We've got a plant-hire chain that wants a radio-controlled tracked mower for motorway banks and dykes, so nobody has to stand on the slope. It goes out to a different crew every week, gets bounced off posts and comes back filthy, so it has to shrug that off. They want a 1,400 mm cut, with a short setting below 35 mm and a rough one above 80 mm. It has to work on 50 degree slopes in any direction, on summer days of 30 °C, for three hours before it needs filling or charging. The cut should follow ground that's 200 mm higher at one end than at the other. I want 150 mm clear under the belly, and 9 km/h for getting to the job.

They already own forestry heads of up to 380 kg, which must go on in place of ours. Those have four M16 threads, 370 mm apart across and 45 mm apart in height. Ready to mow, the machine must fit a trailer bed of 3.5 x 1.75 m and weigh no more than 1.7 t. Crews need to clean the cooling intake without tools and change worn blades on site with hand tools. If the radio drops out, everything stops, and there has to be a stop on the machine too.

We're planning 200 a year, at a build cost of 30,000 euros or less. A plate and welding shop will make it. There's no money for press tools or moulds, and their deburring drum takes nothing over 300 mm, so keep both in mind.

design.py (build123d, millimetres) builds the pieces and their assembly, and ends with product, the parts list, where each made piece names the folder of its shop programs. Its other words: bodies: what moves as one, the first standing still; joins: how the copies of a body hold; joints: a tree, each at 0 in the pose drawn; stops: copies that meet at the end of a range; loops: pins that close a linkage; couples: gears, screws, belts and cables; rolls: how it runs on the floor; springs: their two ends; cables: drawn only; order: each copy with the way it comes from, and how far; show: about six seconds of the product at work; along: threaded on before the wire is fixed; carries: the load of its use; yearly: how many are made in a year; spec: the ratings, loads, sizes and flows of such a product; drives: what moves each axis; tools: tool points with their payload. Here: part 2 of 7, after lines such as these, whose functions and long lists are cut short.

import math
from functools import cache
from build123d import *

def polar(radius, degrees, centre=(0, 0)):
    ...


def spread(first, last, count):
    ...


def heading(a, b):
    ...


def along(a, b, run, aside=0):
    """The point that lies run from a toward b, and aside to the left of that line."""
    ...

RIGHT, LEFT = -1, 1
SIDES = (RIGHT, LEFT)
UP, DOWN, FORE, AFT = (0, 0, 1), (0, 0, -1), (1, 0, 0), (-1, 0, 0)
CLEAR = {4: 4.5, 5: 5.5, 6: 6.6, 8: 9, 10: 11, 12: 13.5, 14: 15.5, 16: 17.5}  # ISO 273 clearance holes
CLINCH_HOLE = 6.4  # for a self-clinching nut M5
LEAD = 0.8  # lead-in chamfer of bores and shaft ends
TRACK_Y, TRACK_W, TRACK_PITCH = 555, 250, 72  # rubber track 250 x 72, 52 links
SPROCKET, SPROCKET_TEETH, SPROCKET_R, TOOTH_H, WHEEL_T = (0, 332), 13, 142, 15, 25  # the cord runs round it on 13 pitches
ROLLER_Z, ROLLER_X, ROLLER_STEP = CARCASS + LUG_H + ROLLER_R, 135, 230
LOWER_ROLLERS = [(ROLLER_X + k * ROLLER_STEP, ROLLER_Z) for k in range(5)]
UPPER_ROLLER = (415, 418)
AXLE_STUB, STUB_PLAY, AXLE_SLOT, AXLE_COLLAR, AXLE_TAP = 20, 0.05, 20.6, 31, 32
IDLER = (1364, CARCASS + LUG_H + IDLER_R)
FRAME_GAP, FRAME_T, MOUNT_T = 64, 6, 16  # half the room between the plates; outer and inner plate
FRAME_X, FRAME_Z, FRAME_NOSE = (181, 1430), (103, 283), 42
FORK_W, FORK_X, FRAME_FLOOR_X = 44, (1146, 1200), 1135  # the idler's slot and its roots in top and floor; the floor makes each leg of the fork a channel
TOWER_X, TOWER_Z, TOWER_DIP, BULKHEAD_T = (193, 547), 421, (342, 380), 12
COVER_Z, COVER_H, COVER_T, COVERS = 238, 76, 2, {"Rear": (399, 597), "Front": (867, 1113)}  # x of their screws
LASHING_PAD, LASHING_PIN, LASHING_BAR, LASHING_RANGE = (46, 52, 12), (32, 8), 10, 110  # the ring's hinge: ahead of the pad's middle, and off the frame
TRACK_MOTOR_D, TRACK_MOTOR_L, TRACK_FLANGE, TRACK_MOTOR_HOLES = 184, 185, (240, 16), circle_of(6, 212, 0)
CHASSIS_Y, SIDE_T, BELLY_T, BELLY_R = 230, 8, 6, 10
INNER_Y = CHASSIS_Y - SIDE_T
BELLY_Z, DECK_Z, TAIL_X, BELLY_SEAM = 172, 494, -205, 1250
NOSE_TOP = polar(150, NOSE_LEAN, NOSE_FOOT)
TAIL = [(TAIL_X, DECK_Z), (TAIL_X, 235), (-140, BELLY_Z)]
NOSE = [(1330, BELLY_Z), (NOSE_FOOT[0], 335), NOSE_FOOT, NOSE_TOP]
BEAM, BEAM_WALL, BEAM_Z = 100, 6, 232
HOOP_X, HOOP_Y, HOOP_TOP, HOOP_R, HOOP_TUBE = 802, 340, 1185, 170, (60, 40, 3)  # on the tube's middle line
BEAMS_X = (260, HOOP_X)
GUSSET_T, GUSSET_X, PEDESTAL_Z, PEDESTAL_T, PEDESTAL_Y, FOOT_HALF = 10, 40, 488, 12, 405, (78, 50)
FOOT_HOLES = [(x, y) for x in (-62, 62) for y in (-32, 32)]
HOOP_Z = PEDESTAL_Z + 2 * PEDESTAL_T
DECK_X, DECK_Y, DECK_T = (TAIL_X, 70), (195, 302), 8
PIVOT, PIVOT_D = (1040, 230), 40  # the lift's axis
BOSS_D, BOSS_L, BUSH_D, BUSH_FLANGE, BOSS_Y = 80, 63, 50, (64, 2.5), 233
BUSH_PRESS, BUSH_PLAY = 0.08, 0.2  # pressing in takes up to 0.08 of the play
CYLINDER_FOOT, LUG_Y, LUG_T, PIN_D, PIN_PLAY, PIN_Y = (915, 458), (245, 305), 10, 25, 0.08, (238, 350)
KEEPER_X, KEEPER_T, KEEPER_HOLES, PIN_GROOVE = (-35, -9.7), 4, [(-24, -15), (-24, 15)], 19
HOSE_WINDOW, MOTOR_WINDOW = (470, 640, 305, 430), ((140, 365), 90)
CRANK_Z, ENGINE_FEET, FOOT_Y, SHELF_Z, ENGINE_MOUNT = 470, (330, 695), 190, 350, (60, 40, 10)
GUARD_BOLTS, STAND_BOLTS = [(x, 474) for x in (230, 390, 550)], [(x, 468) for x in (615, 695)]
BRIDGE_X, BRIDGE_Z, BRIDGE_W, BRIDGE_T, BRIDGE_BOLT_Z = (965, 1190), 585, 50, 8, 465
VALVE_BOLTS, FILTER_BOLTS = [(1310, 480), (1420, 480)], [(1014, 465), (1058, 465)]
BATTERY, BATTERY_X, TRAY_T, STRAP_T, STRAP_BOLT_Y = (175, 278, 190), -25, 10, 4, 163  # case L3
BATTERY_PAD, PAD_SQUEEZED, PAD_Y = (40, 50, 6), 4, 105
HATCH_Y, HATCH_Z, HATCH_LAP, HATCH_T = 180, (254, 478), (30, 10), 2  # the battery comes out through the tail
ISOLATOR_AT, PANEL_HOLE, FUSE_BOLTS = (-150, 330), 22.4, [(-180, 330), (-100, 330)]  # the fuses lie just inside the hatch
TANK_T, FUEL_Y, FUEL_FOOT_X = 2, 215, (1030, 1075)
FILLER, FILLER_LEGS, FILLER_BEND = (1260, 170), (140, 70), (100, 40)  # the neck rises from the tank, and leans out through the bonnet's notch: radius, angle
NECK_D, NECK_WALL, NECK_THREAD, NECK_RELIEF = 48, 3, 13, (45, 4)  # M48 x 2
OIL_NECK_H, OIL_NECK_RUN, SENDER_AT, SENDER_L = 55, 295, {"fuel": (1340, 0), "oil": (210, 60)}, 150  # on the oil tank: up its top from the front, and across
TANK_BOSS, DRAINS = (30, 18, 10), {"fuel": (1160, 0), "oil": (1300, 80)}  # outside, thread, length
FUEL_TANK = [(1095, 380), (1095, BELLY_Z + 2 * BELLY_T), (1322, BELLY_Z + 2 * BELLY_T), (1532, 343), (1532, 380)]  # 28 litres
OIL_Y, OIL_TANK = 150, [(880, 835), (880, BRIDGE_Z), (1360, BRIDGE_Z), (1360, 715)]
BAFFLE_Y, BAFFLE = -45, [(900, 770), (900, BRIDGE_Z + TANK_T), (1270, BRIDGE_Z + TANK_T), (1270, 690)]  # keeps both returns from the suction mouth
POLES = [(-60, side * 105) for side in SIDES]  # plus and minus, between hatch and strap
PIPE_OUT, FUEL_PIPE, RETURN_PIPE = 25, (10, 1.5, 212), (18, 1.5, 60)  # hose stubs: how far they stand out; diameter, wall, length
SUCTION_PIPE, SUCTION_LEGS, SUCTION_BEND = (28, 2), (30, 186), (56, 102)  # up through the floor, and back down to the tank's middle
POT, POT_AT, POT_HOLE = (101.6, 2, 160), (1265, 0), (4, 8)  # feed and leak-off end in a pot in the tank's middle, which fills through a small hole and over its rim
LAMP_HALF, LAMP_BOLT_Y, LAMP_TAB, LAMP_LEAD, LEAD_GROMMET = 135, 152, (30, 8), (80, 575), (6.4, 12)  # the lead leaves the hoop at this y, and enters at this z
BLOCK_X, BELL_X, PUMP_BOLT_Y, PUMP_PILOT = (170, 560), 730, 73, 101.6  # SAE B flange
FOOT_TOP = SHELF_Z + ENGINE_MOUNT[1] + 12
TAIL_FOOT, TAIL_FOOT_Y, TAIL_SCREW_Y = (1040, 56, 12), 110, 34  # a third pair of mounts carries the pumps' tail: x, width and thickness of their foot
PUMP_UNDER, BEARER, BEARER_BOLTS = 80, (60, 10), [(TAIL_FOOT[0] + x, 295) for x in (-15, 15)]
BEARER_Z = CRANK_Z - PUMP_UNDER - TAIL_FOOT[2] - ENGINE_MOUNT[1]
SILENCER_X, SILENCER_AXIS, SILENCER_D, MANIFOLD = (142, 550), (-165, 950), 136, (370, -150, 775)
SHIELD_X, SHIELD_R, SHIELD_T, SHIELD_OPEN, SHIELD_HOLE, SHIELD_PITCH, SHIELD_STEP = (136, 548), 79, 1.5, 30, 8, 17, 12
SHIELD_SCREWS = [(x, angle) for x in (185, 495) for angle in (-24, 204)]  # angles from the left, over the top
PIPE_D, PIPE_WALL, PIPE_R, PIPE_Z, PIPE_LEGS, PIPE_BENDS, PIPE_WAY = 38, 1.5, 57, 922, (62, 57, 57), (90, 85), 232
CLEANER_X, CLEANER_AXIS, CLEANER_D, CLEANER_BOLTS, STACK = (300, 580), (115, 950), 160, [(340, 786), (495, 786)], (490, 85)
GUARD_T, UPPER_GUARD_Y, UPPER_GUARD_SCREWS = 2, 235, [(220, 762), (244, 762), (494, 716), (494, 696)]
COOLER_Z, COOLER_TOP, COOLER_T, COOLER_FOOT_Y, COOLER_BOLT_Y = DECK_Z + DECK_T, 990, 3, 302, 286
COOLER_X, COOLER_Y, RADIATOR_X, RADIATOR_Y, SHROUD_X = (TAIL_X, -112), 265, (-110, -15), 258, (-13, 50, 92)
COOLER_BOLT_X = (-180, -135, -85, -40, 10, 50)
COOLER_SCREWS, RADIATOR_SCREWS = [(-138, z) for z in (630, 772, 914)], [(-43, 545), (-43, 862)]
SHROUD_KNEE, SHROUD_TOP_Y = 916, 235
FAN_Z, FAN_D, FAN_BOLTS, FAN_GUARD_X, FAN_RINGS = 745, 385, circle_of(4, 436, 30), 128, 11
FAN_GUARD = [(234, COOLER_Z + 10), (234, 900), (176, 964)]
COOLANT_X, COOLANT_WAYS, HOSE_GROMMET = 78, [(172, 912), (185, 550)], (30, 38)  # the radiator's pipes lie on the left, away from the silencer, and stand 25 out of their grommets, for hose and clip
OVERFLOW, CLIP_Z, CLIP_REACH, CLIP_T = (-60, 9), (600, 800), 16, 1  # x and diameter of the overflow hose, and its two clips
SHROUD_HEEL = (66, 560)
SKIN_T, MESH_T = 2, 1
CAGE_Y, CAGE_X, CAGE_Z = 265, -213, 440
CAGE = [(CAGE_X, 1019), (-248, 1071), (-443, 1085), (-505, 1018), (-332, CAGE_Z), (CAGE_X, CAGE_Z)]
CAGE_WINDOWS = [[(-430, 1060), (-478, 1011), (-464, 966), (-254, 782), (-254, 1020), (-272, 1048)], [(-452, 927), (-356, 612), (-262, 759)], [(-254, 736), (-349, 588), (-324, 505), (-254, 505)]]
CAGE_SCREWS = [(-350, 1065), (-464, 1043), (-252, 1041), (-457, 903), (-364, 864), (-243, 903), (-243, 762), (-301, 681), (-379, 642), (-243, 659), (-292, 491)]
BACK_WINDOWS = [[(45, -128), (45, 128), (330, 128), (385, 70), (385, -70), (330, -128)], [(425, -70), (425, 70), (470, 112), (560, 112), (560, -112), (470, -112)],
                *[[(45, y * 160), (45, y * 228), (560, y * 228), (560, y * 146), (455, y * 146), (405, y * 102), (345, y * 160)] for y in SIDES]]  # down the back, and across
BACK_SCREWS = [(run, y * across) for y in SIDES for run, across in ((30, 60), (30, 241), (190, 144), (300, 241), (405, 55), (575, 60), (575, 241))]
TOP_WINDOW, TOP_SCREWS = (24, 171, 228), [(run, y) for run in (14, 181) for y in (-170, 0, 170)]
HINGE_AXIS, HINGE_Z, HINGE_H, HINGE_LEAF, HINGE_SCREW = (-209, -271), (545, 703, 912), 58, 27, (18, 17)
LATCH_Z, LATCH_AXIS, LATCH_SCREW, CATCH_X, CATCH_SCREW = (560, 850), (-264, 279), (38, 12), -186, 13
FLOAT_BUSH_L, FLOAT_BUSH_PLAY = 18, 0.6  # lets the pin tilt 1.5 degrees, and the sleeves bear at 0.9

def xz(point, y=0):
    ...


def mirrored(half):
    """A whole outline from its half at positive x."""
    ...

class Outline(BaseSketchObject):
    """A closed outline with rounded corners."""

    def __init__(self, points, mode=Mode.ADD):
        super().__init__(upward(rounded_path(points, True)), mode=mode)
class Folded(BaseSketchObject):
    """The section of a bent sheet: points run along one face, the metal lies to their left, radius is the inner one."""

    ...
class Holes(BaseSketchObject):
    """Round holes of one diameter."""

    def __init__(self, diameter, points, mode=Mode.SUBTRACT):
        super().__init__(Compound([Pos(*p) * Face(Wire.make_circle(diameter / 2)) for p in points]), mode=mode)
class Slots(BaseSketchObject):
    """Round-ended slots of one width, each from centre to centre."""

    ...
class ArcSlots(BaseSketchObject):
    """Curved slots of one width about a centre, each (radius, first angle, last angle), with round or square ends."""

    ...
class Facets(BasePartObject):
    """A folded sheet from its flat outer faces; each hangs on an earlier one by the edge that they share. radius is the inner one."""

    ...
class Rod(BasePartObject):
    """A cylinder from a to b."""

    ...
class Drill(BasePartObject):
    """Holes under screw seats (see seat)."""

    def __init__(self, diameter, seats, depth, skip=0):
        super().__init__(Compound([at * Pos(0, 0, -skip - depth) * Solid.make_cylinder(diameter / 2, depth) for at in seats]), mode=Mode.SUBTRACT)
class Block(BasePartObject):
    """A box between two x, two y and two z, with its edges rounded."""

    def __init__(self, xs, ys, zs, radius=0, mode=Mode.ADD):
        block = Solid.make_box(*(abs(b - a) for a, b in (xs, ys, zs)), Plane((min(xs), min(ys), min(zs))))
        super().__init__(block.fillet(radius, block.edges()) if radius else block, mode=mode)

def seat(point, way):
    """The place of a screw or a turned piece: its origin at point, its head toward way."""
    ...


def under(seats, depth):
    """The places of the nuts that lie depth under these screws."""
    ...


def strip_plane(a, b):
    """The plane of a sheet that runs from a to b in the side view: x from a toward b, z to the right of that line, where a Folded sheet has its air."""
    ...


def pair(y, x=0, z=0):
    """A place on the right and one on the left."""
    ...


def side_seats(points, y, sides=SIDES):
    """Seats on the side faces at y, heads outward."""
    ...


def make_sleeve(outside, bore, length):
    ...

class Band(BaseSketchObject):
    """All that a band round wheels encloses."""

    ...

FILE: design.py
def frame_outline():
    """What outer and inner plate share: from the top at the idler, round the nose and back to the first roller."""
    return [(FRAME_X[1] - FRAME_NOSE, FRAME_Z[1], 8), (FRAME_X[1], FRAME_Z[1] - FRAME_NOSE, 8), (FRAME_X[1], FRAME_Z[0] + 34, 8), (FRAME_X[1] - 34, FRAME_Z[0], 8),
            (ROLLER_X - 34, FRAME_Z[0], 6), (ROLLER_X - 34, 172, 60)]


def tower_outline():
    return [(TOWER_X[0], TOWER_Z), (*TOWER_DIP, 10), (UPPER_ROLLER[0] - 34, UPPER_ROLLER[1] + 18, 6), (UPPER_ROLLER[0] + 34, UPPER_ROLLER[1] + 18, 6), (TOWER_X[1], FRAME_Z[1])]


def make_frame_plate():
    with BuildPart() as plate:
        with BuildSketch(Plane.XZ):
            Outline([*frame_outline(), (FRAME_X[0], 225, 10), (FRAME_X[0], FRAME_Z[1])])
            Slots(AXLE_SLOT, [((x, z), (x, 0)) for x, z in LOWER_ROLLERS])
            Slots(COVER_H - 16, [((a + 48, COVER_Z), (b - 48, COVER_Z)) for a, b in COVERS.values()])
            Holes(6, [(x, COVER_Z) for ends in COVERS.values() for x in ends])
            Holes(28, [IDLER])
        extrude(amount=FRAME_T / 2, both=True)
    return plate.part


def make_tower_plate():
    with BuildPart() as plate:
        with BuildSketch(Plane.XZ):
            Outline([*tower_outline(), (TOWER_X[0], FRAME_Z[1])])
            Slots(AXLE_SLOT, [(UPPER_ROLLER, (UPPER_ROLLER[0], 500))])
        extrude(amount=FRAME_T / 2, both=True)
    return plate.part


def make_mount_plate():
    """The inner plate of a track frame, with the ear that carries the motor."""
    with BuildPart() as plate:
        with BuildSketch(Plane.XZ):
            Outline([*frame_outline(), (150, 215, 16), (60, 226), (20, SPROCKET[1] + 120), *tower_outline()])
            Holes(250, [SPROCKET], Mode.ADD)
            Holes(TRACK_MOTOR_D + 0.5, [SPROCKET])
            Holes(12, [(SPROCKET[0] + u, SPROCKET[1] + v) for u, v in TRACK_MOTOR_HOLES])
            Slots(AXLE_SLOT, [*[((x, z), (x, 0)) for x, z in LOWER_ROLLERS], (UPPER_ROLLER, (UPPER_ROLLER[0], 500))])
        extrude(amount=MOUNT_T / 2, both=True)
    return plate.part


def frame_fork(back, root, z):
    """A plate between the frame's sides, slotted for the idler; z is its top."""
    front = FRAME_X[1] - FRAME_NOSE - 4
    with BuildPart() as fork:
        with BuildSketch(Plane.XY.offset(z)):
            Outline([(back, -FRAME_GAP), (front, -FRAME_GAP), (front, FRAME_GAP), (back, FRAME_GAP)])
            Slots(FORK_W, [((root + FORK_W / 2, 0), (front + FORK_W, 0))])
        extrude(amount=-FRAME_T)
    return fork.part


def make_frame_top():
    return frame_fork(FRAME_X[0], FORK_X[0], FRAME_Z[1])


def make_frame_floor():
    return frame_fork(FRAME_FLOOR_X, FORK_X[1], FRAME_Z[0] + 2 * FRAME_T)


def make_tower_back():
    with BuildPart() as back:
        Block((TOWER_X[0] - BULKHEAD_T, TOWER_X[0]), (-FRAME_GAP - FRAME_T / 2, FRAME_GAP + FRAME_T / 2), (FRAME_Z[1], TOWER_Z + 8))
    return back.part


def make_tower_roof():
    with BuildPart() as roof:
        with BuildSketch(Plane.XZ):
            Folded([(TOWER_X[0], TOWER_Z - 9), (TOWER_DIP[0] - 4, TOWER_DIP[1] - 8)], FRAME_T, 0)
        extrude(amount=FRAME_GAP, both=True)
    return roof.part


def access_cover(ends):
    with BuildPart() as cover:
        with BuildSketch(Plane.XZ):
            Slots(COVER_H, [((ends[0] + COVER_H / 2 - 11, COVER_Z), (ends[1] - COVER_H / 2 + 11, COVER_Z))], Mode.ADD)
            Holes(CLEAR[6], [(x, COVER_Z) for x in ends])
        extrude(amount=COVER_T / 2, both=True)
    return cover.part


def make_rear_cover():
    return access_cover(COVERS["Rear"])


def make_front_cover():
    return access_cover(COVERS["Front"])


def make_lashing_pad():
    """x points toward the ring, z = 0 is the frame's face."""
    (length, width, height), (x, z) = LASHING_PAD, LASHING_PIN
    with BuildPart() as pad:
        with BuildSketch():
            RectangleRounded(length, width, 6)
        extrude(amount=height)
        chamfer(pad.edges().group_by(Axis.Z)[-1], 2)
        Block((length / 2 - 4, x + z), (-10, 10), (0, 2 * z), 2)
        Rod(LASHING_BAR + 0.4, (x, -width, z), (x, width, z), mode=Mode.SUBTRACT)
    return pad.part


def make_lashing_ring():
    """Lies folded, about its hinge."""
    with BuildPart() as ring:
        with BuildSketch():
            Outline([(-5, -22, 3), (56, -22, 16), (56, 22, 16), (-5, 22, 3)])
            Outline([(-6, -12), (46, -12, 9), (46, 12, 9), (-6, 12)], Mode.SUBTRACT)
        extrude(amount=LASHING_BAR / 2, both=True)
        Rod(LASHING_BAR - 0.2, (0, -16, 0), (0, 16, 0))
    return ring.part


# ---------------------------------------------------------------- chassis

def make_chassis_side():
    x0, x1, z0, z1 = HOSE_WINDOW
    with BuildPart() as side:
        with BuildSketch(Plane.XZ):
            Outline([TAIL[0], *[(*p, BELLY_R + BELLY_T) for p in TAIL[1:] + NOSE[:-1]], NOSE_TOP, (1290, NOSE_TOP[1], 20), (1210, DECK_Z, 30)])
            Outline([(x0, z0, 25), (x1, z0, 25), (x1, z1, 25), (x0, z1, 25)], Mode.SUBTRACT)
            with Locations(*[(x, BEAM_Z) for x in BEAMS_X]):
                RectangleRounded(BEAM + 0.3, BEAM + 0.3, 2 * BEAM_WALL, mode=Mode.SUBTRACT)
            Holes(BOSS_D + 0.4, [PIVOT])
            Holes(MOTOR_WINDOW[1], [MOTOR_WINDOW[0]])
            Holes(8, GUARD_BOLTS + STAND_BOLTS)
            Holes(CLEAR[8], [*[(x, BRIDGE_BOLT_Z) for x in BRIDGE_X], *BEARER_BOLTS, *VALVE_BOLTS, *FILTER_BOLTS, *FUSE_BOLTS])
            Holes(PANEL_HOLE, [ISOLATOR_AT])
        extrude(amount=SIDE_T / 2, both=True)
    return side.part


def make_belly():
    with BuildPart() as belly:
        with BuildSketch(Plane.XZ):
            Folded([*TAIL, (BELLY_SEAM, BELLY_Z)], BELLY_T, BELLY_R)
        extrude(amount=INNER_Y, both=True)
        with BuildSketch(Plane.YZ.offset(TAIL_X)):
            Outline(mirrored([(HATCH_Y, z, 12) for z in HATCH_Z]))
        extrude(amount=BELLY_T, mode=Mode.SUBTRACT)
        Drill(6, FUEL_TANK_BOLTS + HATCH_SEATS, 15)
        Drill(60, [Pos(440, 0, BELLY_Z + BELLY_T)], BELLY_T)  # for the sump's drain plug
        Drill(TANK_BOSS[0] + 14, [Pos(*DRAINS["fuel"], BELLY_Z + BELLY_T)], BELLY_T)
    return belly.part


def make_hatch():
    with BuildPart() as hatch:
        with BuildSketch(Plane.YZ.offset(TAIL_X)):
            Outline(mirrored([(HATCH_Y + HATCH_LAP[0], z + way * HATCH_LAP[1], 12) for z, way in zip(HATCH_Z, SIDES)]))
        extrude(amount=-HATCH_T)
        Drill(CLEAR[6], HATCH_SEATS, HATCH_T)
    return hatch.part


def make_nose_plate():
    with BuildPart() as nose:
        with BuildSketch(Plane.XZ):
            Folded([(BELLY_SEAM, BELLY_Z), *NOSE], BELLY_T, BELLY_R)
        extrude(amount=INNER_Y, both=True)
        Drill(6, NOSE_BOLTS, 15)
    return nose.part


def make_cross_beam():
    with BuildPart() as beam:
        with BuildSketch(Plane.XZ):
            RectangleRounded(BEAM, BEAM, 2 * BEAM_WALL)
            RectangleRounded(BEAM - 2 * BEAM_WALL, BEAM - 2 * BEAM_WALL, BEAM_WALL, mode=Mode.SUBTRACT)
        extrude(amount=TRACK_Y - FRAME_GAP - MOUNT_T, both=True)
    return beam.part


def tube_profile(bore, outside, length):
    """A turned ring that reaches down from z = 0, with lead-ins."""
    r, big = bore / 2, outside / 2
    return [(r, -LEAD), (r + LEAD, 0), (big - LEAD, 0), (big, -LEAD), (big, LEAD - length), (big - LEAD, -length), (r + LEAD, -length), (r, LEAD - length)]


def make_pivot_boss():
    with BuildPart() as boss:
        with BuildSketch(Plane.XZ):
            Outline(tube_profile(BUSH_D, BOSS_D, BOSS_L))
        revolve(axis=Axis.Z)
    return boss.part


def flanged_bush(play, length):
    r, seat_r, (flange, thick) = (PIVOT_D + play) / 2, (BUSH_D + BUSH_PRESS) / 2, BUSH_FLANGE
    with BuildPart() as bush:
        with BuildSketch(Plane.XZ):
            Outline([(r, thick - LEAD), (r + LEAD, thick), (flange / 2, thick), (flange / 2, 0), (seat_r, 0), (seat_r, LEAD - length), (seat_r - LEAD, -length), (r, -length)])
        revolve(axis=Axis.Z)
    return bush.part


def make_pivot_bush():
    return flanged_bush(BUSH_PLAY, BOSS_L - 3)


def make_float_bush():
    return flanged_bush(FLOAT_BUSH_PLAY, FLOAT_BUSH_L)


def make_pedestal_gusset():
    with BuildPart() as gusset:
        with BuildSketch(Plane.YZ):
            Outline([(CHASSIS_Y, BEAM_Z + BEAM / 2), (PEDESTAL_Y + 15, BEAM_Z + BEAM / 2), (PEDESTAL_Y - 5, PEDESTAL_Z), (CHASSIS_Y, PEDESTAL_Z)])
        extrude(amount=GUSSET_T / 2, both=True)
    return gusset.part


def make_pedestal_top():
    with BuildPart() as top:
        with BuildSketch():
            Outline(mirrored([(FOOT_HALF[0], CHASSIS_Y - HOOP_Y), (FOOT_HALF[0], PEDESTAL_Y - HOOP_Y, 12)]))
            Holes(12, FOOT_HOLES)
        extrude(amount=PEDESTAL_T)
    return top.part


def make_cylinder_lug():
    root, high = HOOP_X + GUSSET_X + GUSSET_T / 2 - CYLINDER_FOOT[0], PEDESTAL_Z - 3 - CYLINDER_FOOT[1]
    with BuildPart() as lug:
        with BuildSketch(Plane.XZ):
            Outline([(root, -100), (32, -22, 28), (32, high, 26), (root, high)])
            Holes(PIN_D, [(0, 0)])
            Holes(8, KEEPER_HOLES)
        extrude(amount=LUG_T / 2, both=True)
    return lug.part


def make_deck_rail():
    with BuildPart() as rail:
        with BuildSketch():
            with Locations((sum(DECK_X) / 2, 0)):
                RectangleRounded(DECK_X[1] - DECK_X[0], DECK_Y[1] - DECK_Y[0], 6)
            Holes(8, [(x, y * (COOLER_BOLT_Y - sum(DECK_Y) / 2)) for x in COOLER_BOLT_X for y in SIDES])
        extrude(amount=DECK_T)
    return rail.part


def make_engine_shelf():
    with BuildPart() as shelf:
        with BuildSketch():
            Outline(mirrored([(34, -34, 10), (50, INNER_Y - FOOT_Y)]))
            Holes(10, [(0, 0)])
        extrude(amount=-12)
    return shelf.part


def make_hoop():
    with BuildPart() as hoop:
        with BuildSketch(Plane.XY.offset(HOOP_Z)):
            with Locations((0, -HOOP_Y)):
                RectangleRounded(*HOOP_TUBE[:2], 2 * HOOP_TUBE[2])
                RectangleRounded(HOOP_TUBE[0] - 2 * HOOP_TUBE[2], HOOP_TUBE[1] - 2 * HOOP_TUBE[2], HOOP_TUBE[2], mode=Mode.SUBTRACT)
        with BuildLine(Plane.YZ) as middle:
            FilletPolyline((-HOOP_Y, HOOP_Z), (-HOOP_Y, HOOP_TOP), (HOOP_Y, HOOP_TOP), (HOOP_Y, HOOP_Z), radius=HOOP_R)
        sweep(path=middle.wire())
        Drill(LEAD_GROMMET[1], HOOP_HOLES, 10)
    return hoop.part


def make_hoop_foot():
    with BuildPart() as foot:
        with BuildSketch():
            RectangleRounded(2 * FOOT_HALF[0], 2 * FOOT_HALF[1], 12)
            Holes(CLEAR[12], FOOT_HOLES)
            Holes(16, [(0, 0)])
        extrude(amount=PEDESTAL_T)
    return foot.part


def make_lamp_tab():
    with BuildPart() as tab:
        with BuildSketch():
            RectangleRounded(LAMP_TAB[0], LAMP_TAB[0], 4)
            Holes(6, [(0, 0)])
        extrude(amount=LAMP_TAB[1])
    return tab.part


def make_lamp():
    """LED bar; z = 0 is the top of its brackets."""
    with BuildPart() as lamp:
        Block((-16, 20), (-LAMP_HALF, LAMP_HALF), (-36, -4), 5)
        for side in SIDES:
            Block((-12, 12), (side * (LAMP_HALF - 8), side * (LAMP_BOLT_Y + 12)), (-3, 0))
            Block((-12, 12), (side * (LAMP_HALF - 8), side * (LAMP_HALF + 3)), (-28, 0))
        Drill(CLEAR[6], [Pos(0, side * LAMP_BOLT_Y) for side in SIDES], 3)
        Drill(16, [seat((20, y, -20), FORE) for y in spread(18 - LAMP_HALF, LAMP_HALF - 18, 12)], 3)
    return lamp.part


def make_battery():
    with BuildPart() as battery:
        with BuildSketch():
            RectangleRounded(*BATTERY[:2], 6)
        extrude(amount=BATTERY[2])
        fillet(battery.edges().group_by(Axis.Z)[-1], 5)
        for x, y in POLES:
            Rod(18, (x, y, BATTERY[2] - 5), (x, y, BATTERY[2] + 18), 2)
    return battery.part


def make_battery_tray():
    with BuildPart() as tray:
        with BuildSketch():
            RectangleRounded(BATTERY[0] + 30, 2 * STRAP_BOLT_Y + 36, 12)
            RectangleRounded(BATTERY[0] + 1, BATTERY[1] + 1, 5, mode=Mode.SUBTRACT)
            Holes(8, [(0, side * STRAP_BOLT_Y) for side in SIDES])
        extrude(amount=TRAY_T)
    return tray.part


def make_battery_strap():
    half, top = BATTERY[1] / 2 + 1, BATTERY[2] + PAD_SQUEEZED - TRAY_T
    with BuildPart() as strap:
        with BuildSketch(Plane.YZ):
            Folded(mirrored([(-STRAP_BOLT_Y - 16, 0), (-half, 0), (-half, top)]), STRAP_T, 4)
        extrude(amount=BATTERY_PAD[0] / 2, both=True)
        Drill(CLEAR[8], pair(STRAP_BOLT_Y, 0, STRAP_T), STRAP_T)
    return strap.part


def make_battery_pad():
    """Drawn at its free thickness; z = 0 is the strap's underside."""
    with BuildPart() as pad:
        with BuildSketch():
            Rectangle(*BATTERY_PAD[:2])
        extrude(amount=-BATTERY_PAD[2])
    return pad.part


def make_isolator():
    """z = 0 is the wall's inner face; the key stands outside."""
    with BuildPart() as switch:
        Rod(52, (0, 0, -32), (0, 0, 0), 3)
        Rod(22, (0, 0, -5), (0, 0, 20))
        Block((-10, 10), (-3, 3), (18, 42), 2)
        for x in (-14, 14):
            Rod(12, (x, 0, -48), (x, 0, -30))
    return switch.part


def make_fuse_box():
    (x0, z), (x1, _) = FUSE_BOLTS
    with BuildPart() as box:
        Block((x0 - 14, x1 + 14), (-INNER_Y, 36 - INNER_Y), (z - 30, z + 30), 4)
        Drill(8, FUSE_SEATS, 16, SIDE_T)
    return box.part


def tank_floor(profile, half, holes=()):
    """A tank's floor and both ends; holes: (diameter, seat)."""
    with BuildPart() as floor:
        with BuildSketch(Plane.XZ):
            ends = [along(a, b, TANK_T * 1.5) for a, b in ((profile[0], profile[1]), (profile[-1], profile[-2]))]
            Folded([ends[0], *profile[1:-1], ends[1]], TANK_T, TANK_T)
        extrude(amount=half - TANK_T, both=True)
        for diameter, at in holes:
            Drill(diameter, [at], 2 * TANK_T)
    return floor.part


def tank_cover(profile, half, holes):
    """A tank's top and both sides; holes: (diameter, seat)."""
    with BuildPart() as cover:
        Facets([[xz(profile[k], side * half) for k, side in ((0, -1), (-1, -1), (-1, 1), (0, 1))], *[[xz(p, side * half) for p in profile] for side in SIDES]], TANK_T, TANK_T)
        for diameter, at in holes:
            Drill(diameter, [at], 2 * TANK_T)
    return cover.part


def make_fuel_tank_floor():
    return tank_floor(FUEL_TANK, FUEL_Y, [(TANK_BOSS[1] + 2, DRAIN_AT[0])])


def make_fuel_tank_cover():
    return tank_cover(FUEL_TANK, FUEL_Y, [(NECK_D - 8, FILLER_AT), (TANK_BOSS[1] + 2, SENDER_SEATS[0]), *[(FUEL_PIPE[0] + 0.4, at) for at in FUEL_PIPE_AT]])


def make_fuel_tank_foot():
    with BuildPart() as foot:
        with BuildSketch(Plane.XY.offset(BELLY_Z + BELLY_T)):
            Outline([(FUEL_FOOT_X[0] - 15, -130, 10), (1300, -130), (1300, 130), (FUEL_FOOT_X[0] - 15, 130, 10)])
            Outline([(1130, -90, 20), (1260, -90, 20), (1260, 90, 20), (1130, 90, 20)], Mode.SUBTRACT)
        extrude(amount=BELLY_T)
        Drill(CLEAR[6], FUEL_TANK_BOLTS, BELLY_T)
    return foot.part


def tank_pipe(diameter, wall, length):
    """z = 0 is the tank's outer face."""
    with BuildPart() as pipe:
        with BuildSketch(Plane.XY.offset(PIPE_OUT)):
            Circle(diameter / 2)
            Circle(diameter / 2 - wall, mode=Mode.SUBTRACT)
        extrude(amount=-length)
    return pipe.part


def make_fuel_pipe():
    return tank_pipe(*FUEL_PIPE)


def bent_pipe(diameter, wall, legs, bend, start=0):
    """Rises along z from start, and bends toward x."""
    radius, angle = bend
    centre = (radius, start + legs[0])
    knee = polar(radius, 180 - angle, centre)
    with BuildPart() as pipe:
        with BuildSketch(Plane.XY.offset(start)):
            Circle(diameter / 2)
            Circle(diameter / 2 - wall, mode=Mode.SUBTRACT)
        with BuildLine(Plane.XZ) as middle:
            Line((0, start), (0, centre[1]))
            RadiusArc((0, centre[1]), knee, radius)
            Line(knee, polar(legs[1], 90 - angle, knee))
        sweep(path=middle.wire())
    return pipe.part


def make_suction_pipe():
    """z = 0 is the tank's outer face."""
    return bent_pipe(*SUCTION_PIPE, SUCTION_LEGS, SUCTION_BEND, -PIPE_OUT)


def make_fuel_pot():
    outside, wall, height = POT
    with BuildPart() as pot:
        with BuildSketch():
            Circle(outside / 2)
            Circle(outside / 2 - wall, mode=Mode.SUBTRACT)
        extrude(amount=height)
        Drill(POT_HOLE[0], [POT_INLET], 2 * wall)
    return pot.part


def make_oil_baffle():
    with BuildPart() as baffle:
        with BuildSketch(Plane.XZ):
            Outline([(*BAFFLE[0], 10), *BAFFLE[1:3], (*BAFFLE[3], 10)])
        extrude(amount=TANK_T / 2, both=True)
    return baffle.part


def make_tank_boss():
    return make_sleeve(*TANK_BOSS)


def make_drain_plug():
    """z = 0 is the boss's face."""
    with BuildPart() as plug:
        Rod(23, (0, 0, 0), (0, 0, 4))
        Rod(TANK_BOSS[1], (0, 0, -12), (0, 0, 0))
        with BuildSketch(Plane.XY.offset(4)):
            RegularPolygon(4, 6, major_radius=False)
        extrude(amount=-7.5, mode=Mode.SUBTRACT)
    return plug.part


def make_level_sender():
    """z = 0 is the boss's face."""
    with BuildPart() as sender:
        with BuildSketch():
            RegularPolygon(13.5, 6, major_radius=False)
        extrude(amount=14)
        Rod(16, (0, 0, 10), (0, 0, 28), 1)
        Rod(TANK_BOSS[1], (0, 0, -12), (0, 0, 0))
        Rod(12, (0, 0, -SENDER_L), (0, 0, 0))
    return sender.part


def make_return_pipe():
    return tank_pipe(*RETURN_PIPE)


def make_filler_neck():
    return bent_pipe(NECK_D, NECK_WALL, FILLER_LEGS, FILLER_BEND)


def make_oil_neck():
    outside, bore, relief, length, end = NECK_D / 2, NECK_D / 2 - NECK_WALL, NECK_RELIEF[0] / 2, OIL_NECK_H, OIL_NECK_H - NECK_THREAD
    with BuildPart() as neck:
        with BuildSketch(Plane.XZ):
            Outline([(bore, 0), (outside, 0), (outside, end - NECK_RELIEF[1]), (relief, end - NECK_RELIEF[1]), (relief, end), (outside, end), (outside, length - 1.3), (outside - 1.3, length), (bore, length)])
        revolve(axis=Axis.Z)
    return neck.part


def make_tank_cap():
    """Vented screw cap; z = 0 is the neck's mouth."""
    with BuildPart() as cap:
        Rod(58, (0, 0, 1 - NECK_THREAD), (0, 0, 24), 3)
        Drill(NECK_D, [Pos()], NECK_THREAD)
    return cap.part


def make_oil_tank_floor():
    return tank_floor(OIL_TANK, OIL_Y, [(SUCTION_PIPE[0] + 0.4, SUCTION_AT), (TANK_BOSS[1] + 2, DRAIN_AT[1]), *[(RETURN_PIPE[0] + 0.4, at) for at in RETURN_AT]])


def make_oil_tank_cover():
    return tank_cover(OIL_TANK, OIL_Y, [(NECK_D - 8, OIL_NECK_AT), (TANK_BOSS[1] + 2, SENDER_SEATS[1])])


def make_tank_bridge():
    with BuildPart() as bridge:
        with BuildSketch(Plane.YZ):
            Folded(mirrored([(INNER_Y, BRIDGE_BOLT_Z - 20), (INNER_Y, BRIDGE_Z)]), BRIDGE_T, 1.5 * BRIDGE_T)
        extrude(amount=BRIDGE_W / 2, both=True)
        Drill(8, side_seats([(0, BRIDGE_BOLT_Z)], INNER_Y), BRIDGE_T)
    return bridge.part


# ---------------------------------------------------------------- engine, pumps and cooling

def make_engine():
    x0, x1 = BLOCK_X
    with BuildPart() as engine:
        Block(BLOCK_X, (-105, 105), (395, 735), 12)
        Block((x0 + 5, x1 - 5), (-95, 95), (725, 812), 8)  # head
        Block((x0 + 20, x1 - 20), (-62, 30), (800, 866), 16)  # rocker cover
        Rod(42, (230, -15, 860), (230, -15, 885), 4)
        Block((x0 + 5, x1 - 5), (-120, 120), (300, 405), 14)  # deep sump for slopes
        Block((330, x1 - 15), (-110, 110), (215, 320), 18)
        Block((138, x0 + 10), (-120, 150), (400, 680), 14)  # timing case and pulleys
        Rod(130, (112, 0, CRANK_Z), (145, 0, CRANK_Z), 3)
        Rod(105, (118, 0, 705), (x0 + 15, 0, 705), 3)
        Rod(118, (140, -160, 640), (275, -160, 640), 12)  # alternator
        Rod(60, (118, -160, 640), (160, -160, 640), 3)
        Rod(92, (390, -148, 530), (x1 + 30, -148, 530), 8)  # starter
        Rod(52, (450, -150, 596), (x1, -150, 596), 5)
        Rod(336, (x1 - 5, 0, CRANK_Z), (650, 0, CRANK_Z), 10)  # flywheel housing and coupling bell
        Rod(230, (640, 0, CRANK_Z), (BELL_X, 0, CRANK_Z), 12)
        Block((215, 520), (MANIFOLD[1], -90), (745, 805), 8)  # exhaust manifold
        Block((215, 520), (90, -MANIFOLD[1]), (740, 806), 8)  # inlet manifold
        Block((x0 + 5, 300), (100, 182), (545, 675), 12)  # injection pump
        for x, y in zip(spread(205, 275, 3), (128, 146, 164)):
            Rod(9, (x, y, 670), (x, y, 728))
            Rod(8, (x, y, 722), (x + 170, y, 722))
        Block((395, 465), (100, 215), (735, 765), 6)  # fuel filter
        Rod(68, (430, 185, 640), (430, 185, 745), 8)
        Rod(78, (430, 100, 570), (430, 226, 570), 8)  # oil filter
        Block((x0 + 15, x0 + 60), (150, 158), (790, 985))  # lifting eye
        Block((x0 + 15, x0 + 60), (90, 158), (780, 800))
        for x, z in UPPER_GUARD_SCREWS:
            Rod(18, (x, -90, z), (x, GUARD_T - UPPER_GUARD_Y, z))
        for x in ENGINE_FEET:
            Block((x - 28, x + 28), (-FOOT_Y - 22, FOOT_Y + 22), (FOOT_TOP - 12, FOOT_TOP))
        Drill(CLEAR[10], ENGINE_BOLTS, 12)
        Drill(PUMP_PILOT + 0.1, [seat((BELL_X, 0, CRANK_Z), FORE)], 12)
        for d, seats, depth, skip in ENGINE_THREADS:
            Drill(d, seats, depth, skip)
    return engine.part


def make_pump_stack():
    """Three piston pumps and two gear pumps; x = 0 is the flange, z = 0 the shaft."""
    with BuildPart() as pumps:
        with BuildSketch(Plane.YZ):
            Band([((-PUMP_BOLT_Y, 0), 16), ((0, 0), 60), ((PUMP_BOLT_Y, 0), 16), ((0, 0), 60)])
            Holes(CLEAR[12], [(side * PUMP_BOLT_Y, 0) for side in SIDES])
        extrude(amount=14)
        Rod(PUMP_PILOT, (-9, 0, 0), (400, 0, 0), 1)
        for x in (25, 155, 285):
            Block((x, x + 120), (-56, 56), (-PUMP_UNDER, 70), 10)
            Block((x + 20, x + 100), (-82, 82), (22, 88), 6)
            Rod(38, (x + 60, -135, 58), (x + 60, 135, 58), 3)  # proportional coils
        Rod(70, (390, 0, 0), (480, 0, 0))
        for x in (410, 472):
            Block((x, x + 56), (-44, 44), (-55, 50), 14)
        Drill(10, TAIL_THREADS, 18)
    return pumps.part


def make_pump_foot():
    _, width, thick = TAIL_FOOT
    with BuildPart() as foot:
        with BuildSketch():
            RectangleRounded(width, 2 * TAIL_FOOT_Y + width, 12)
            Holes(CLEAR[10], [(0, side * y) for side in SIDES for y in (TAIL_SCREW_Y, TAIL_FOOT_Y)])
        extrude(amount=-thick)
    return foot.part


def make_pump_bearer():
    (width, thick), z = BEARER, BEARER_BOLTS[0][1]
    with BuildPart() as bearer:
        with BuildSketch(Plane.YZ.offset(TAIL_FOOT[0])):
            Folded(mirrored([(INNER_Y, z - 22), (INNER_Y, BEARER_Z)]), thick, 1.6 * thick)
        extrude(amount=width / 2, both=True)
        Drill(8, side_seats(BEARER_BOLTS, INNER_Y), thick)
        Drill(ENGINE_MOUNT[2], TAIL_MOUNT_AT, thick)
    return bearer.part


def make_valve_block():
    with BuildPart() as block:
        Block((1290, 1440), (-INNER_Y, -135), (420, 540), 3)
        for x, z in [*[(x, z) for x in (1315, 1365, 1415) for z in (440, 520)], (1340, 480)]:
            Rod(38, (x, -140, z), (x, -65, z), 3)
        Drill(8, VALVE_SEATS, 16, SIDE_T)
    return block.part


def make_oil_filter():
    x = (FILTER_BOLTS[0][0] + FILTER_BOLTS[1][0]) / 2
    with BuildPart() as canister:
        Block((x - 40, x + 40), (-INNER_Y, -142), (440, 490), 4)
        Rod(68, (x, -184, 480), (x, -184, 575), 8)
        Drill(8, FILTER_SEATS, 16, SIDE_T)
    return canister.part


def make_silencer():
    (y, z), (x, face, high) = SILENCER_AXIS, MANIFOLD
    with BuildPart() as silencer:
        Rod(SILENCER_D, (SILENCER_X[0], y, z), (SILENCER_X[1], y, z), 5)
        Block((x - 52, x + 52), (face - 10, face), (high - 22, high + 22))
        Block((x - 22, x + 22), (face - 46, face - 5), (high - 20, z - 50), 10)
        for at in SHIELD_SEATS:
            Rod(14, (at * Pos(0, 0, -25)).position, (at * Pos(0, 0, -SHIELD_T - 0.35)).position)
        Drill(6, SHIELD_SEATS, 16)
        Drill(CLEAR[8], SILENCER_BOLTS, 10)
        Drill(PIPE_D + 0.4, [seat((SILENCER_X[1], y, PIPE_Z), FORE)], PIPE_LEGS[0] - 2)
    return silencer.part


def make_heat_shield():
    y, z = SILENCER_AXIS
    first, last = SHIELD_OPEN - 90, 270 - SHIELD_OPEN
    grid = [(x, angle) for x in spread(SHIELD_X[0] + 19, SHIELD_X[1] - 19, round((SHIELD_X[1] - SHIELD_X[0]) / SHIELD_PITCH) - 1) for angle in range(first + 24, last - 23, SHIELD_STEP)]
    with BuildPart() as shield:
        with BuildSketch(Plane.YZ.offset(SHIELD_X[0])):
            ArcSlots(SHIELD_T, (y, z), [(SHIELD_R - SHIELD_T / 2, first, last)], False, Mode.ADD)
        extrude(amount=SHIELD_X[1] - SHIELD_X[0])
        with Locations(*[on_shield(*p) for p in grid if all(abs(p[0] - x) > 14 or p[1] != angle for x, angle in SHIELD_SCREWS)]):
            Box(SHIELD_HOLE, SHIELD_HOLE, 6, mode=Mode.SUBTRACT)
        Drill(CLEAR[6], SHIELD_SEATS, 4, -1)
    return shield.part


def make_tail_pipe():
    """Starts along x, bends up, then away from the console."""
    (first, second, third), away = PIPE_LEGS, Vector(*polar(1, PIPE_WAY), 0)
    knee = Vector(first + PIPE_R, 0, 0)
    reach = PIPE_R * math.tan(math.radians(PIPE_BENDS[1] / 2))
    elbow = knee + Vector(0, 0, PIPE_R + second + reach)
    up, over = polar(third + reach, PIPE_BENDS[1])
    with BuildPart() as pipe:
        with BuildSketch(Plane.YZ):
            Circle(PIPE_D / 2)
            Circle(PIPE_D / 2 - PIPE_WALL, mode=Mode.SUBTRACT)
        with BuildLine() as middle:
            corners = [Vector(), knee, elbow, elbow + away * over + Vector(0, 0, up)]
            a, b = Line(corners[0], (first, 0, 0)), Line(knee + Vector(0, 0, PIPE_R), elbow - Vector(0, 0, reach))
            c = Line(elbow + (corners[3] - elbow).normalized() * reach, corners[3])
            TangentArc(a @ 1, b @ 0, tangent=a % 1)
            TangentArc(b @ 1, c @ 0, tangent=b % 1)
        sweep(path=middle.wire())
    return pipe.part

def make_air_cleaner():
    (y, z), (x0, x1) = CLEANER_AXIS, CLEANER_X
    with BuildPart() as cleaner:
        Rod(CLEANER_D, (x0, y, z), (x1, y, z), 12)
        Rod(CLEANER_D + 10, (x1 - 75, y, z), (x1 - 55, y, z), 2)
        Rod(CLEANER_D + 6, (x0 + 70, y, z), (x0 + 110, y, z), 1)  # the band lets the cleaner out by hand, to be opened
        Block((x0 + 78, x0 + 102), (y - 30, y + 10), (z + CLEANER_D / 2 - 4, z + CLEANER_D / 2 + 10), 3)
        Rod(56, (x0 - 18, y, z), (x0 + 5, y, z), 2)
        Block((CLEANER_BOLTS[0][0] - 15, CLEANER_BOLTS[1][0] + 15), (-MANIFOLD[1], 5 - MANIFOLD[1]), (772, z - 50))
        Rod(56, (*STACK, z), (*STACK, 1085))
        with BuildSketch(Plane.XZ.offset(-STACK[1])):
            with Locations((STACK[0], 1075)):
                Outline([(0, 0), (70, 0), (66, 32, 6), (30, 40), (22, 52), (0, 52)])
        revolve(axis=Axis((*STACK, 0), UP))
        Drill(CLEAR[8], CLEANER_SEATS, 5)
    return cleaner.part


def make_upper_guard():
    x0, x1, z0, z1, y = 132, 578, 657, 832, -UPPER_GUARD_Y
    with BuildPart() as guard:
        Facets([[xz(p, y) for p in ((x0, z1), (x0, z0 + 12), (x0 + 8, z0), (x1 - 28, z0), (x1, z0 + 30), (x1, z1))], [(x0, y, z1), (x1, y, z1), (x1, y + 24, z1), (x0, y + 24, z1)]], GUARD_T, GUARD_T)
        with BuildSketch(Plane.XZ.offset(-y)):
            Slots(8, [((x, 702), (x, 783)) for x in spread(269, 454, 7)], Mode.ADD)
            Holes(CLEAR[6], UPPER_GUARD_SCREWS, Mode.ADD)
        extrude(amount=-GUARD_T, mode=Mode.SUBTRACT)
    return guard.part


def louvres(xs, zs, angle, step, hole=((0, 0), 0)):
    """The ends of slanted slots that fill a rectangle and keep off a round hole (centre, diameter)."""
    middle, slots = (sum(xs) / 2, sum(zs) / 2), []
    for k in range(-15, 16):
        line = [polar(run, angle, polar(k * step, angle + 90, middle)) for run in range(-300, 300)]
        inside = [xs[0] <= x <= xs[1] and zs[0] <= z <= zs[1] and math.dist((x, z), hole[0]) > hole[1] / 2 for x, z in line]
        ends = [p for p, a, b in zip(line, inside, inside[1:]) if a != b]
        slots += [(a, b) for a, b in zip(ends[::2], ends[1::2]) if math.dist(a, b) > 14]
    return slots


def make_right_guard():
    with BuildPart() as guard:
        with BuildSketch(Plane.XZ):
            Outline([(170, 460, 6), (580, 460, 6), (580, 520, 10), (538, 645, 10), (184, 645, 10), (131, 560, 10), (131, 505, 6), (170, 505)])
            Slots(9, louvres((205, 510), (520, 622), -42, 25))
            Holes(CLEAR[8], GUARD_BOLTS)
        extrude(amount=GUARD_T / 2, both=True)
    return guard.part


def make_left_guard():
    with BuildPart() as guard:
        with BuildSketch(Plane.XZ):
            Outline([(190, 460, 6), (584, 460, 6), (584, 690, 30), (190, 690, 30)])
            Slots(9, louvres((220, 556), (510, 645), 132, 22, ((430, 570), 128)))
            Holes(100, [(430, 570)])
            Holes(24, [(440, 668)])
            Holes(CLEAR[8], GUARD_BOLTS)
        extrude(amount=GUARD_T / 2, both=True)
    return guard.part


def cooler_frame(xs, half, screws, d, tapped=()):
    """An arch over one cooler, with feet on the deck."""
    with BuildPart() as frame:
        with BuildSketch(Plane.YZ.offset(xs[0])):
            Folded(mirrored([(COOLER_FOOT_Y, COOLER_Z + COOLER_T), (half, COOLER_Z + COOLER_T), (half, COOLER_TOP)]), COOLER_T, COOLER_T)
        extrude(amount=xs[1] - xs[0])
        Drill(CLEAR[8], [at for at in COOLER_BOLTS if xs[0] < at.position.X < xs[1]], COOLER_T)
        Drill(CLEAR[d], side_seats(screws, half), COOLER_T)
        for diameter, seats in tapped:
            Drill(diameter, seats, 10)
    return frame.part


def make_cooler_frame():
    return cooler_frame(COOLER_X, COOLER_Y, COOLER_SCREWS, 6, [(CLINCH_HOLE, DOOR_SEATS)])


def make_radiator_frame():
    return cooler_frame(RADIATOR_X, RADIATOR_Y, RADIATOR_SCREWS, 8, [(FILLER_HOLE, [FILLER_SEAT]), (CLEAR[5], CLIP_SEATS)])


def cooler(xs, half, screws, d, cap=False):
    """A finned core between two tanks, with its mounting bosses; the one with a cap has pipes for the coolant and bosses for the overflow's clips."""
    x0, x1, low, high = xs[0] + 12, xs[1] - 10, COOLER_Z + 8, COOLER_TOP - 12
    with BuildPart() as core:
        Block((x0 + 6, x1 - 6), (12 - half, half - 12), (low + 20, high - 20))
        for zs in ((low, low + 60), (high - 80, high)):
            Block((x0, x1), (10 - half, half - 10), zs, 8)
        for y in spread(30 - half, half - 30, 24):
            Block((x0 + 2, x1 - 2), (y - 3, y + 3), (low + 50, high - 70))
        for at in side_seats(screws, half - COOLER_T):
            Rod(20, at.position, (at * Pos(0, 0, -22)).position)
        if cap:
            Rod(44, (sum(xs) / 2, -150, high - 5), (sum(xs) / 2, -150, high + 30), 3)
            for way in COOLANT_WAYS:
                Rod(HOSE_GROMMET[0], (x1 - 5, *way), (COOLANT_X, *way), 1)
            for at in under(CLIP_SEATS, COOLER_T):
                Rod(14, at.position, (at * Pos(0, 0, 22)).position)
            Drill(5, CLIP_SEATS, 12, COOLER_T)
        Drill(d, side_seats(screws, half - COOLER_T), 2 * d)
    return core.part


def make_oil_cooler():
    return cooler(COOLER_X, COOLER_Y, COOLER_SCREWS, 6)


def make_radiator():
    return cooler(RADIATOR_X, RADIATOR_Y, RADIATOR_SCREWS, 8, True)


def make_hose_clip():
    """A P-clip about its screw; z = 0 is the frame's face."""
    bore = OVERFLOW[1]
    with BuildPart() as clip:
        Block((-CLIP_REACH, 6), (-6, 6), (0, CLIP_T))
        Rod(bore + 3 * CLIP_T, (-CLIP_REACH, -6, bore / 2 + 1.6 * CLIP_T), (-CLIP_REACH, 6, bore / 2 + 1.6 * CLIP_T))
        Rod(bore + 0.4, (-CLIP_REACH, -6, bore / 2 + 1.6 * CLIP_T), (-CLIP_REACH, 6, bore / 2 + 1.6 * CLIP_T), mode=Mode.SUBTRACT)
        Drill(CLEAR[5], [Pos(0, 0, CLIP_T)], CLIP_T)
    return clip.part


def shroud_section():
    return [(COOLER_FOOT_Y, COOLER_Z + COOLER_T), (COOLER_Y, COOLER_Z + COOLER_T), (COOLER_Y, SHROUD_KNEE), (SHROUD_TOP_Y, COOLER_TOP)]


def make_shroud():
    x0, top, front = SHROUD_X
    knee, corner = shroud_section()[2:]
    slope = math.dist(knee, corner)
    with BuildPart() as shroud:
        with BuildSketch(Plane.YZ.offset(x0)):
            Folded(mirrored(shroud_section()), COOLER_T, COOLER_T)
        extrude(amount=front - x0)
        Block((top, front), (-SHROUD_TOP_Y - 4, SHROUD_TOP_Y + 4), (COOLER_TOP - 12, COOLER_TOP), mode=Mode.SUBTRACT)
        for side in SIDES:
            way = Vector(0, side * (corner[0] - knee[0]), corner[1] - knee[1]).normalized()
            with BuildSketch(Plane((0, side * knee[0], knee[1]), x_dir=FORE, z_dir=Vector(FORE).cross(way))):
                Outline([(front, 6), (top, slope - 14), (top, slope + 5), (front + 5, slope + 5), (front + 5, 6)])
            extrude(amount=8, both=True, mode=Mode.SUBTRACT)
        with BuildSketch(Plane.XZ):
            Outline([(SHROUD_HEEL[0], COOLER_Z), (front, COOLER_Z), (front, SHROUD_HEEL[1]), (SHROUD_HEEL[0], COOLER_Z + 4 * COOLER_T)])
        extrude(amount=COOLER_FOOT_Y, both=True, mode=Mode.SUBTRACT)
        Drill(CLEAR[8], [at for at in COOLER_BOLTS if at.position.X > x0], COOLER_T)
    return shroud.part


def make_fan_plate():
    with BuildPart() as plate:
        with BuildSketch(Plane.YZ.offset(SHROUD_X[1])):
            inner = COOLER_Y - COOLER_T
            Outline(mirrored([(inner, COOLER_Z + 8), (inner, SHROUD_KNEE - 0.6, 4), (SHROUD_TOP_Y - 2.05, COOLER_TOP - COOLER_T, 4)]))
            Holes(FAN_D + 12, [(0, FAN_Z)])
            Holes(CLEAR[6], [(y, FAN_Z + z) for y, z in FAN_BOLTS])
            Holes(HOSE_GROMMET[1], COOLANT_WAYS)
        extrude(amount=-COOLER_T)
    return plate.part


def make_shroud_floor():
    """Keeps the fan from drawing past the radiator."""
    inner, x0, x1 = COOLER_Y - COOLER_T, SHROUD_X[0], SHROUD_X[1] - COOLER_T
    with BuildPart() as floor:
        with BuildSketch(Plane.XY.offset(COOLER_Z + 8)):
            half = [(x1, inner), (x0, inner), (x0, inner - 12), (x0 - 9, inner - 12)]
            Outline(half + [(x, -y) for x, y in reversed(half)])
        extrude(amount=COOLER_T)
    return floor.part


def make_fan_guard():
    path = mirrored(FAN_GUARD)
    with BuildPart() as guard:
        with BuildSketch(Plane.YZ.offset(SHROUD_X[1])):
            Folded(path, SHIELD_T, 2)
        extrude(amount=FAN_GUARD_X - SHROUD_X[1])
        holes = [Location(Plane((x, *along(a, b, run)), x_dir=FORE, z_dir=(0, *polar(1, heading(a, b) - 90))))
                 for a, b in zip(path, path[1:]) for run in spread(18, math.dist(a, b) - 18, round(math.dist(a, b) / 19) - 1) for x in spread(SHROUD_X[1] + 26, FAN_GUARD_X - 12, 3)]
        with Locations(*holes):
            Box(11, 11, 6, mode=Mode.SUBTRACT)
    return guard.part


def make_fan_motor():
    """The fan's ring, grille and motor; z = 0 is the mounting face."""
    with BuildPart() as motor:
        with BuildSketch():
            Circle(FAN_D / 2 + 14)
            Holes(26, FAN_BOLTS, Mode.ADD)
            Holes(CLEAR[6], FAN_BOLTS)
            Circle(FAN_D / 2 + 4, mode=Mode.SUBTRACT)
            for radius in spread(FAN_D / 2 - 6, 70, FAN_RINGS):
                Circle(radius + 1.5)
                Circle(radius - 1.5, mode=Mode.SUBTRACT)
            with PolarLocations(FAN_D / 4 + 8, 8):
                Rectangle(FAN_D / 2, 8)
        extrude(amount=8)
        with BuildSketch(Plane.XY.offset(8)):  # the ring round the blades' tips
            Circle(FAN_D / 2 + 5.5)
            Circle(FAN_D / 2 + 3, mode=Mode.SUBTRACT)
        extrude(amount=-52)
        Rod(120, (0, 0, -2), (0, 0, 52), 6)
        Rod(12.2, (0, 0, -2), (0, 0, 30), mode=Mode.SUBTRACT)
    return motor.part


def make_fan_wheel():
    with BuildPart() as wheel:
        Rod(130, (0, 0, -42), (0, 0, -2.4), 5)
        Rod(12, (0, 0, -10), (0, 0, 29.8))
        for k in range(7):
            with BuildSketch(Plane(Rot(0, 0, 360 * k / 7) * Pos(0, 0, -23) * Rot(24, 0, 0))):
                Outline([(55, -20), (FAN_D / 2 - 4, -42, 14), (FAN_D / 2 - 4, 42, 14), (55, 20)])
            extrude(amount=1.5, both=True)
    return wheel.part


# ---------------------------------------------------------------- cage, console, bonnet and transmitter

def cage_side(seats):
    with BuildPart() as side:
        with BuildSketch(Plane.XZ):
            Outline([*[(*p, 2 * SKIN_T) for p in CAGE[:-1]], CAGE[-1]])
            for window in CAGE_WINDOWS:
                Outline([(*p, 4) for p in window], Mode.SUBTRACT)
            Holes(CLEAR[5], CAGE_SCREWS)
            Holes(CLINCH_HOLE, [(at.position.X, at.position.Z) for at in seats])
        extrude(amount=SKIN_T / 2, both=True)
    return side.part


def make_hinge_side():
    return cage_side(HINGE_SCREWS[1])


def make_latch_side():
    return cage_side(LATCH_SCREWS)


def make_cage_top():
    with BuildPart() as top:
        with BuildSketch(Plane.XZ):
            Folded([(CAGE_X, COOLER_TOP + 2), *CAGE[:4], along(CAGE[3], CAGE[4], 18)], SKIN_T, SKIN_T)
        extrude(amount=CAGE_Y - SKIN_T, both=True)
        for plane, (first, last, half) in ((strip_plane(*CAGE[1:3]), TOP_WINDOW), (strip_plane(*CAGE[2:4]), (22, 70, TOP_WINDOW[2]))):
            with BuildSketch(plane):
                Outline([(first, -half, 8), (last, -half, 8), (last, half, 8), (first, half, 8)])
            extrude(amount=-SKIN_T, mode=Mode.SUBTRACT)
        Drill(CLEAR[5], TOP_SEATS, SKIN_T)
    return top.part


def make_cage_back():
    with BuildPart() as back:
        with BuildSketch(Plane.XZ):
            Folded([along(CAGE[3], CAGE[4], 18), *CAGE[4:]], SKIN_T, SKIN_T)
        extrude(amount=CAGE_Y - SKIN_T, both=True)
        with BuildSketch(strip_plane(*CAGE[3:5])):
            for window in BACK_WINDOWS:
                Outline([(*p, 8) for p in window])
            Holes(CLEAR[5], BACK_SCREWS, Mode.ADD)
        extrude(amount=-SKIN_T, mode=Mode.SUBTRACT)
    return back.part


def make_side_mesh():
    with BuildPart() as mesh:
        with BuildSketch(Plane.XZ):
            Outline([(-236, 1037), (-254, 1060), (-440, 1076), (-472, 1044), (-494, 1014), (-349, 522), (-335, 478), (-236, 478)])
            Holes(CLEAR[5], CAGE_SCREWS)
        extrude(amount=MESH_T / 2, both=True)
    return mesh.part


def make_back_mesh():
    with BuildPart() as mesh:
        with BuildSketch(strip_plane(*CAGE[3:5]).offset(-SKIN_T)):
            Outline([(20, -250), (586, -250), (586, 250), (20, 250)])
            Holes(CLEAR[5], BACK_SCREWS)
        extrude(amount=-MESH_T)
    return mesh.part


def make_top_mesh():
    with BuildPart() as mesh:
        with BuildSketch(Plane.XZ):
            slant = heading(*CAGE[1:3]), heading(*CAGE[2:4])
            corner = polar(SKIN_T / math.cos(math.radians((slant[1] - slant[0]) % 360 / 2)), slant[0] + (slant[1] - slant[0]) % 360 / 2 + 90, CAGE[2])
            Folded([along(CAGE[1], CAGE[2], 6, SKIN_T), corner, along(CAGE[2], CAGE[3], 82, SKIN_T)], MESH_T, SKIN_T)
        extrude(amount=245, both=True)
        Drill(CLEAR[5], TOP_SEATS, 5)
    return mesh.part


def hinge_leaf(way, knuckles):
    """One leaf of the butt hinge about z; the leaves lie 6 inside the pin."""
    face = -CAGE_Y - HINGE_AXIS[1]
    with BuildPart() as leaf:
        Block((way * 6.3, way * HINGE_LEAF), (face - 3, face), (-HINGE_H / 2, HINGE_H / 2))
        for zs in knuckles:
            Rod(12, (0, 0, zs[0]), (0, 0, zs[1]))
            Block((0, way * 8), (face - 3, face - 0.2), zs)
        Rod(6 if way > 0 else 6.2, (0, 0, -HINGE_H / 2), (0, 0, HINGE_H / 2), mode=Mode.ADD if way > 0 else Mode.SUBTRACT)
        Drill(CLEAR[5], side_seats([(way * HINGE_SCREW[0], z * HINGE_SCREW[1]) for z in SIDES], 3 - face, [RIGHT]), 3)
    return leaf.part


def make_fixed_leaf():
    return hinge_leaf(1, [(-HINGE_H / 2, -10), (10, HINGE_H / 2)])


def make_door_leaf():
    return hinge_leaf(-1, [(-9.8, 9.8)])


def make_latch_base():
    """Toggle latch, about its lever's pin."""
    face = CAGE_Y - LATCH_AXIS[1]
    with BuildPart() as base:
        Block((-10, 50), (face, face + 3), (-19, 19))
        for z in SIDES:
            Block((-8, 8), (face, 7), (z * 5.2, z * 8))
        Rod(5, (0, 0, -8), (0, 0, 8))
        Drill(CLEAR[5], side_seats([(LATCH_SCREW[0], z * LATCH_SCREW[1]) for z in SIDES], face + 3, [LEFT]), 3)
    return base.part


def make_latch_lever():
    reach = CATCH_X - LATCH_AXIS[0] + 7
    with BuildPart() as lever:
        with BuildSketch():
            Outline([(-6, -6, 5), (reach, -2), (reach, -9), (reach + 5, -9, 2), (reach + 5, 3, 3), (60, 3), (50, 10, 4), (-6, 6, 5)])
            Holes(5.2, [(0, 0)])
        extrude(amount=5, both=True)
    return lever.part


def make_latch_catch():
    with BuildPart() as catch:
        Block((-7, 7), (0, 3), (-19, 19))
        Block((1, 7), (0, 11), (-6, 6))
        Drill(CLEAR[5], side_seats([(0, z * CATCH_SCREW) for z in SIDES], 3, [LEFT]), 3)
    return catch.part
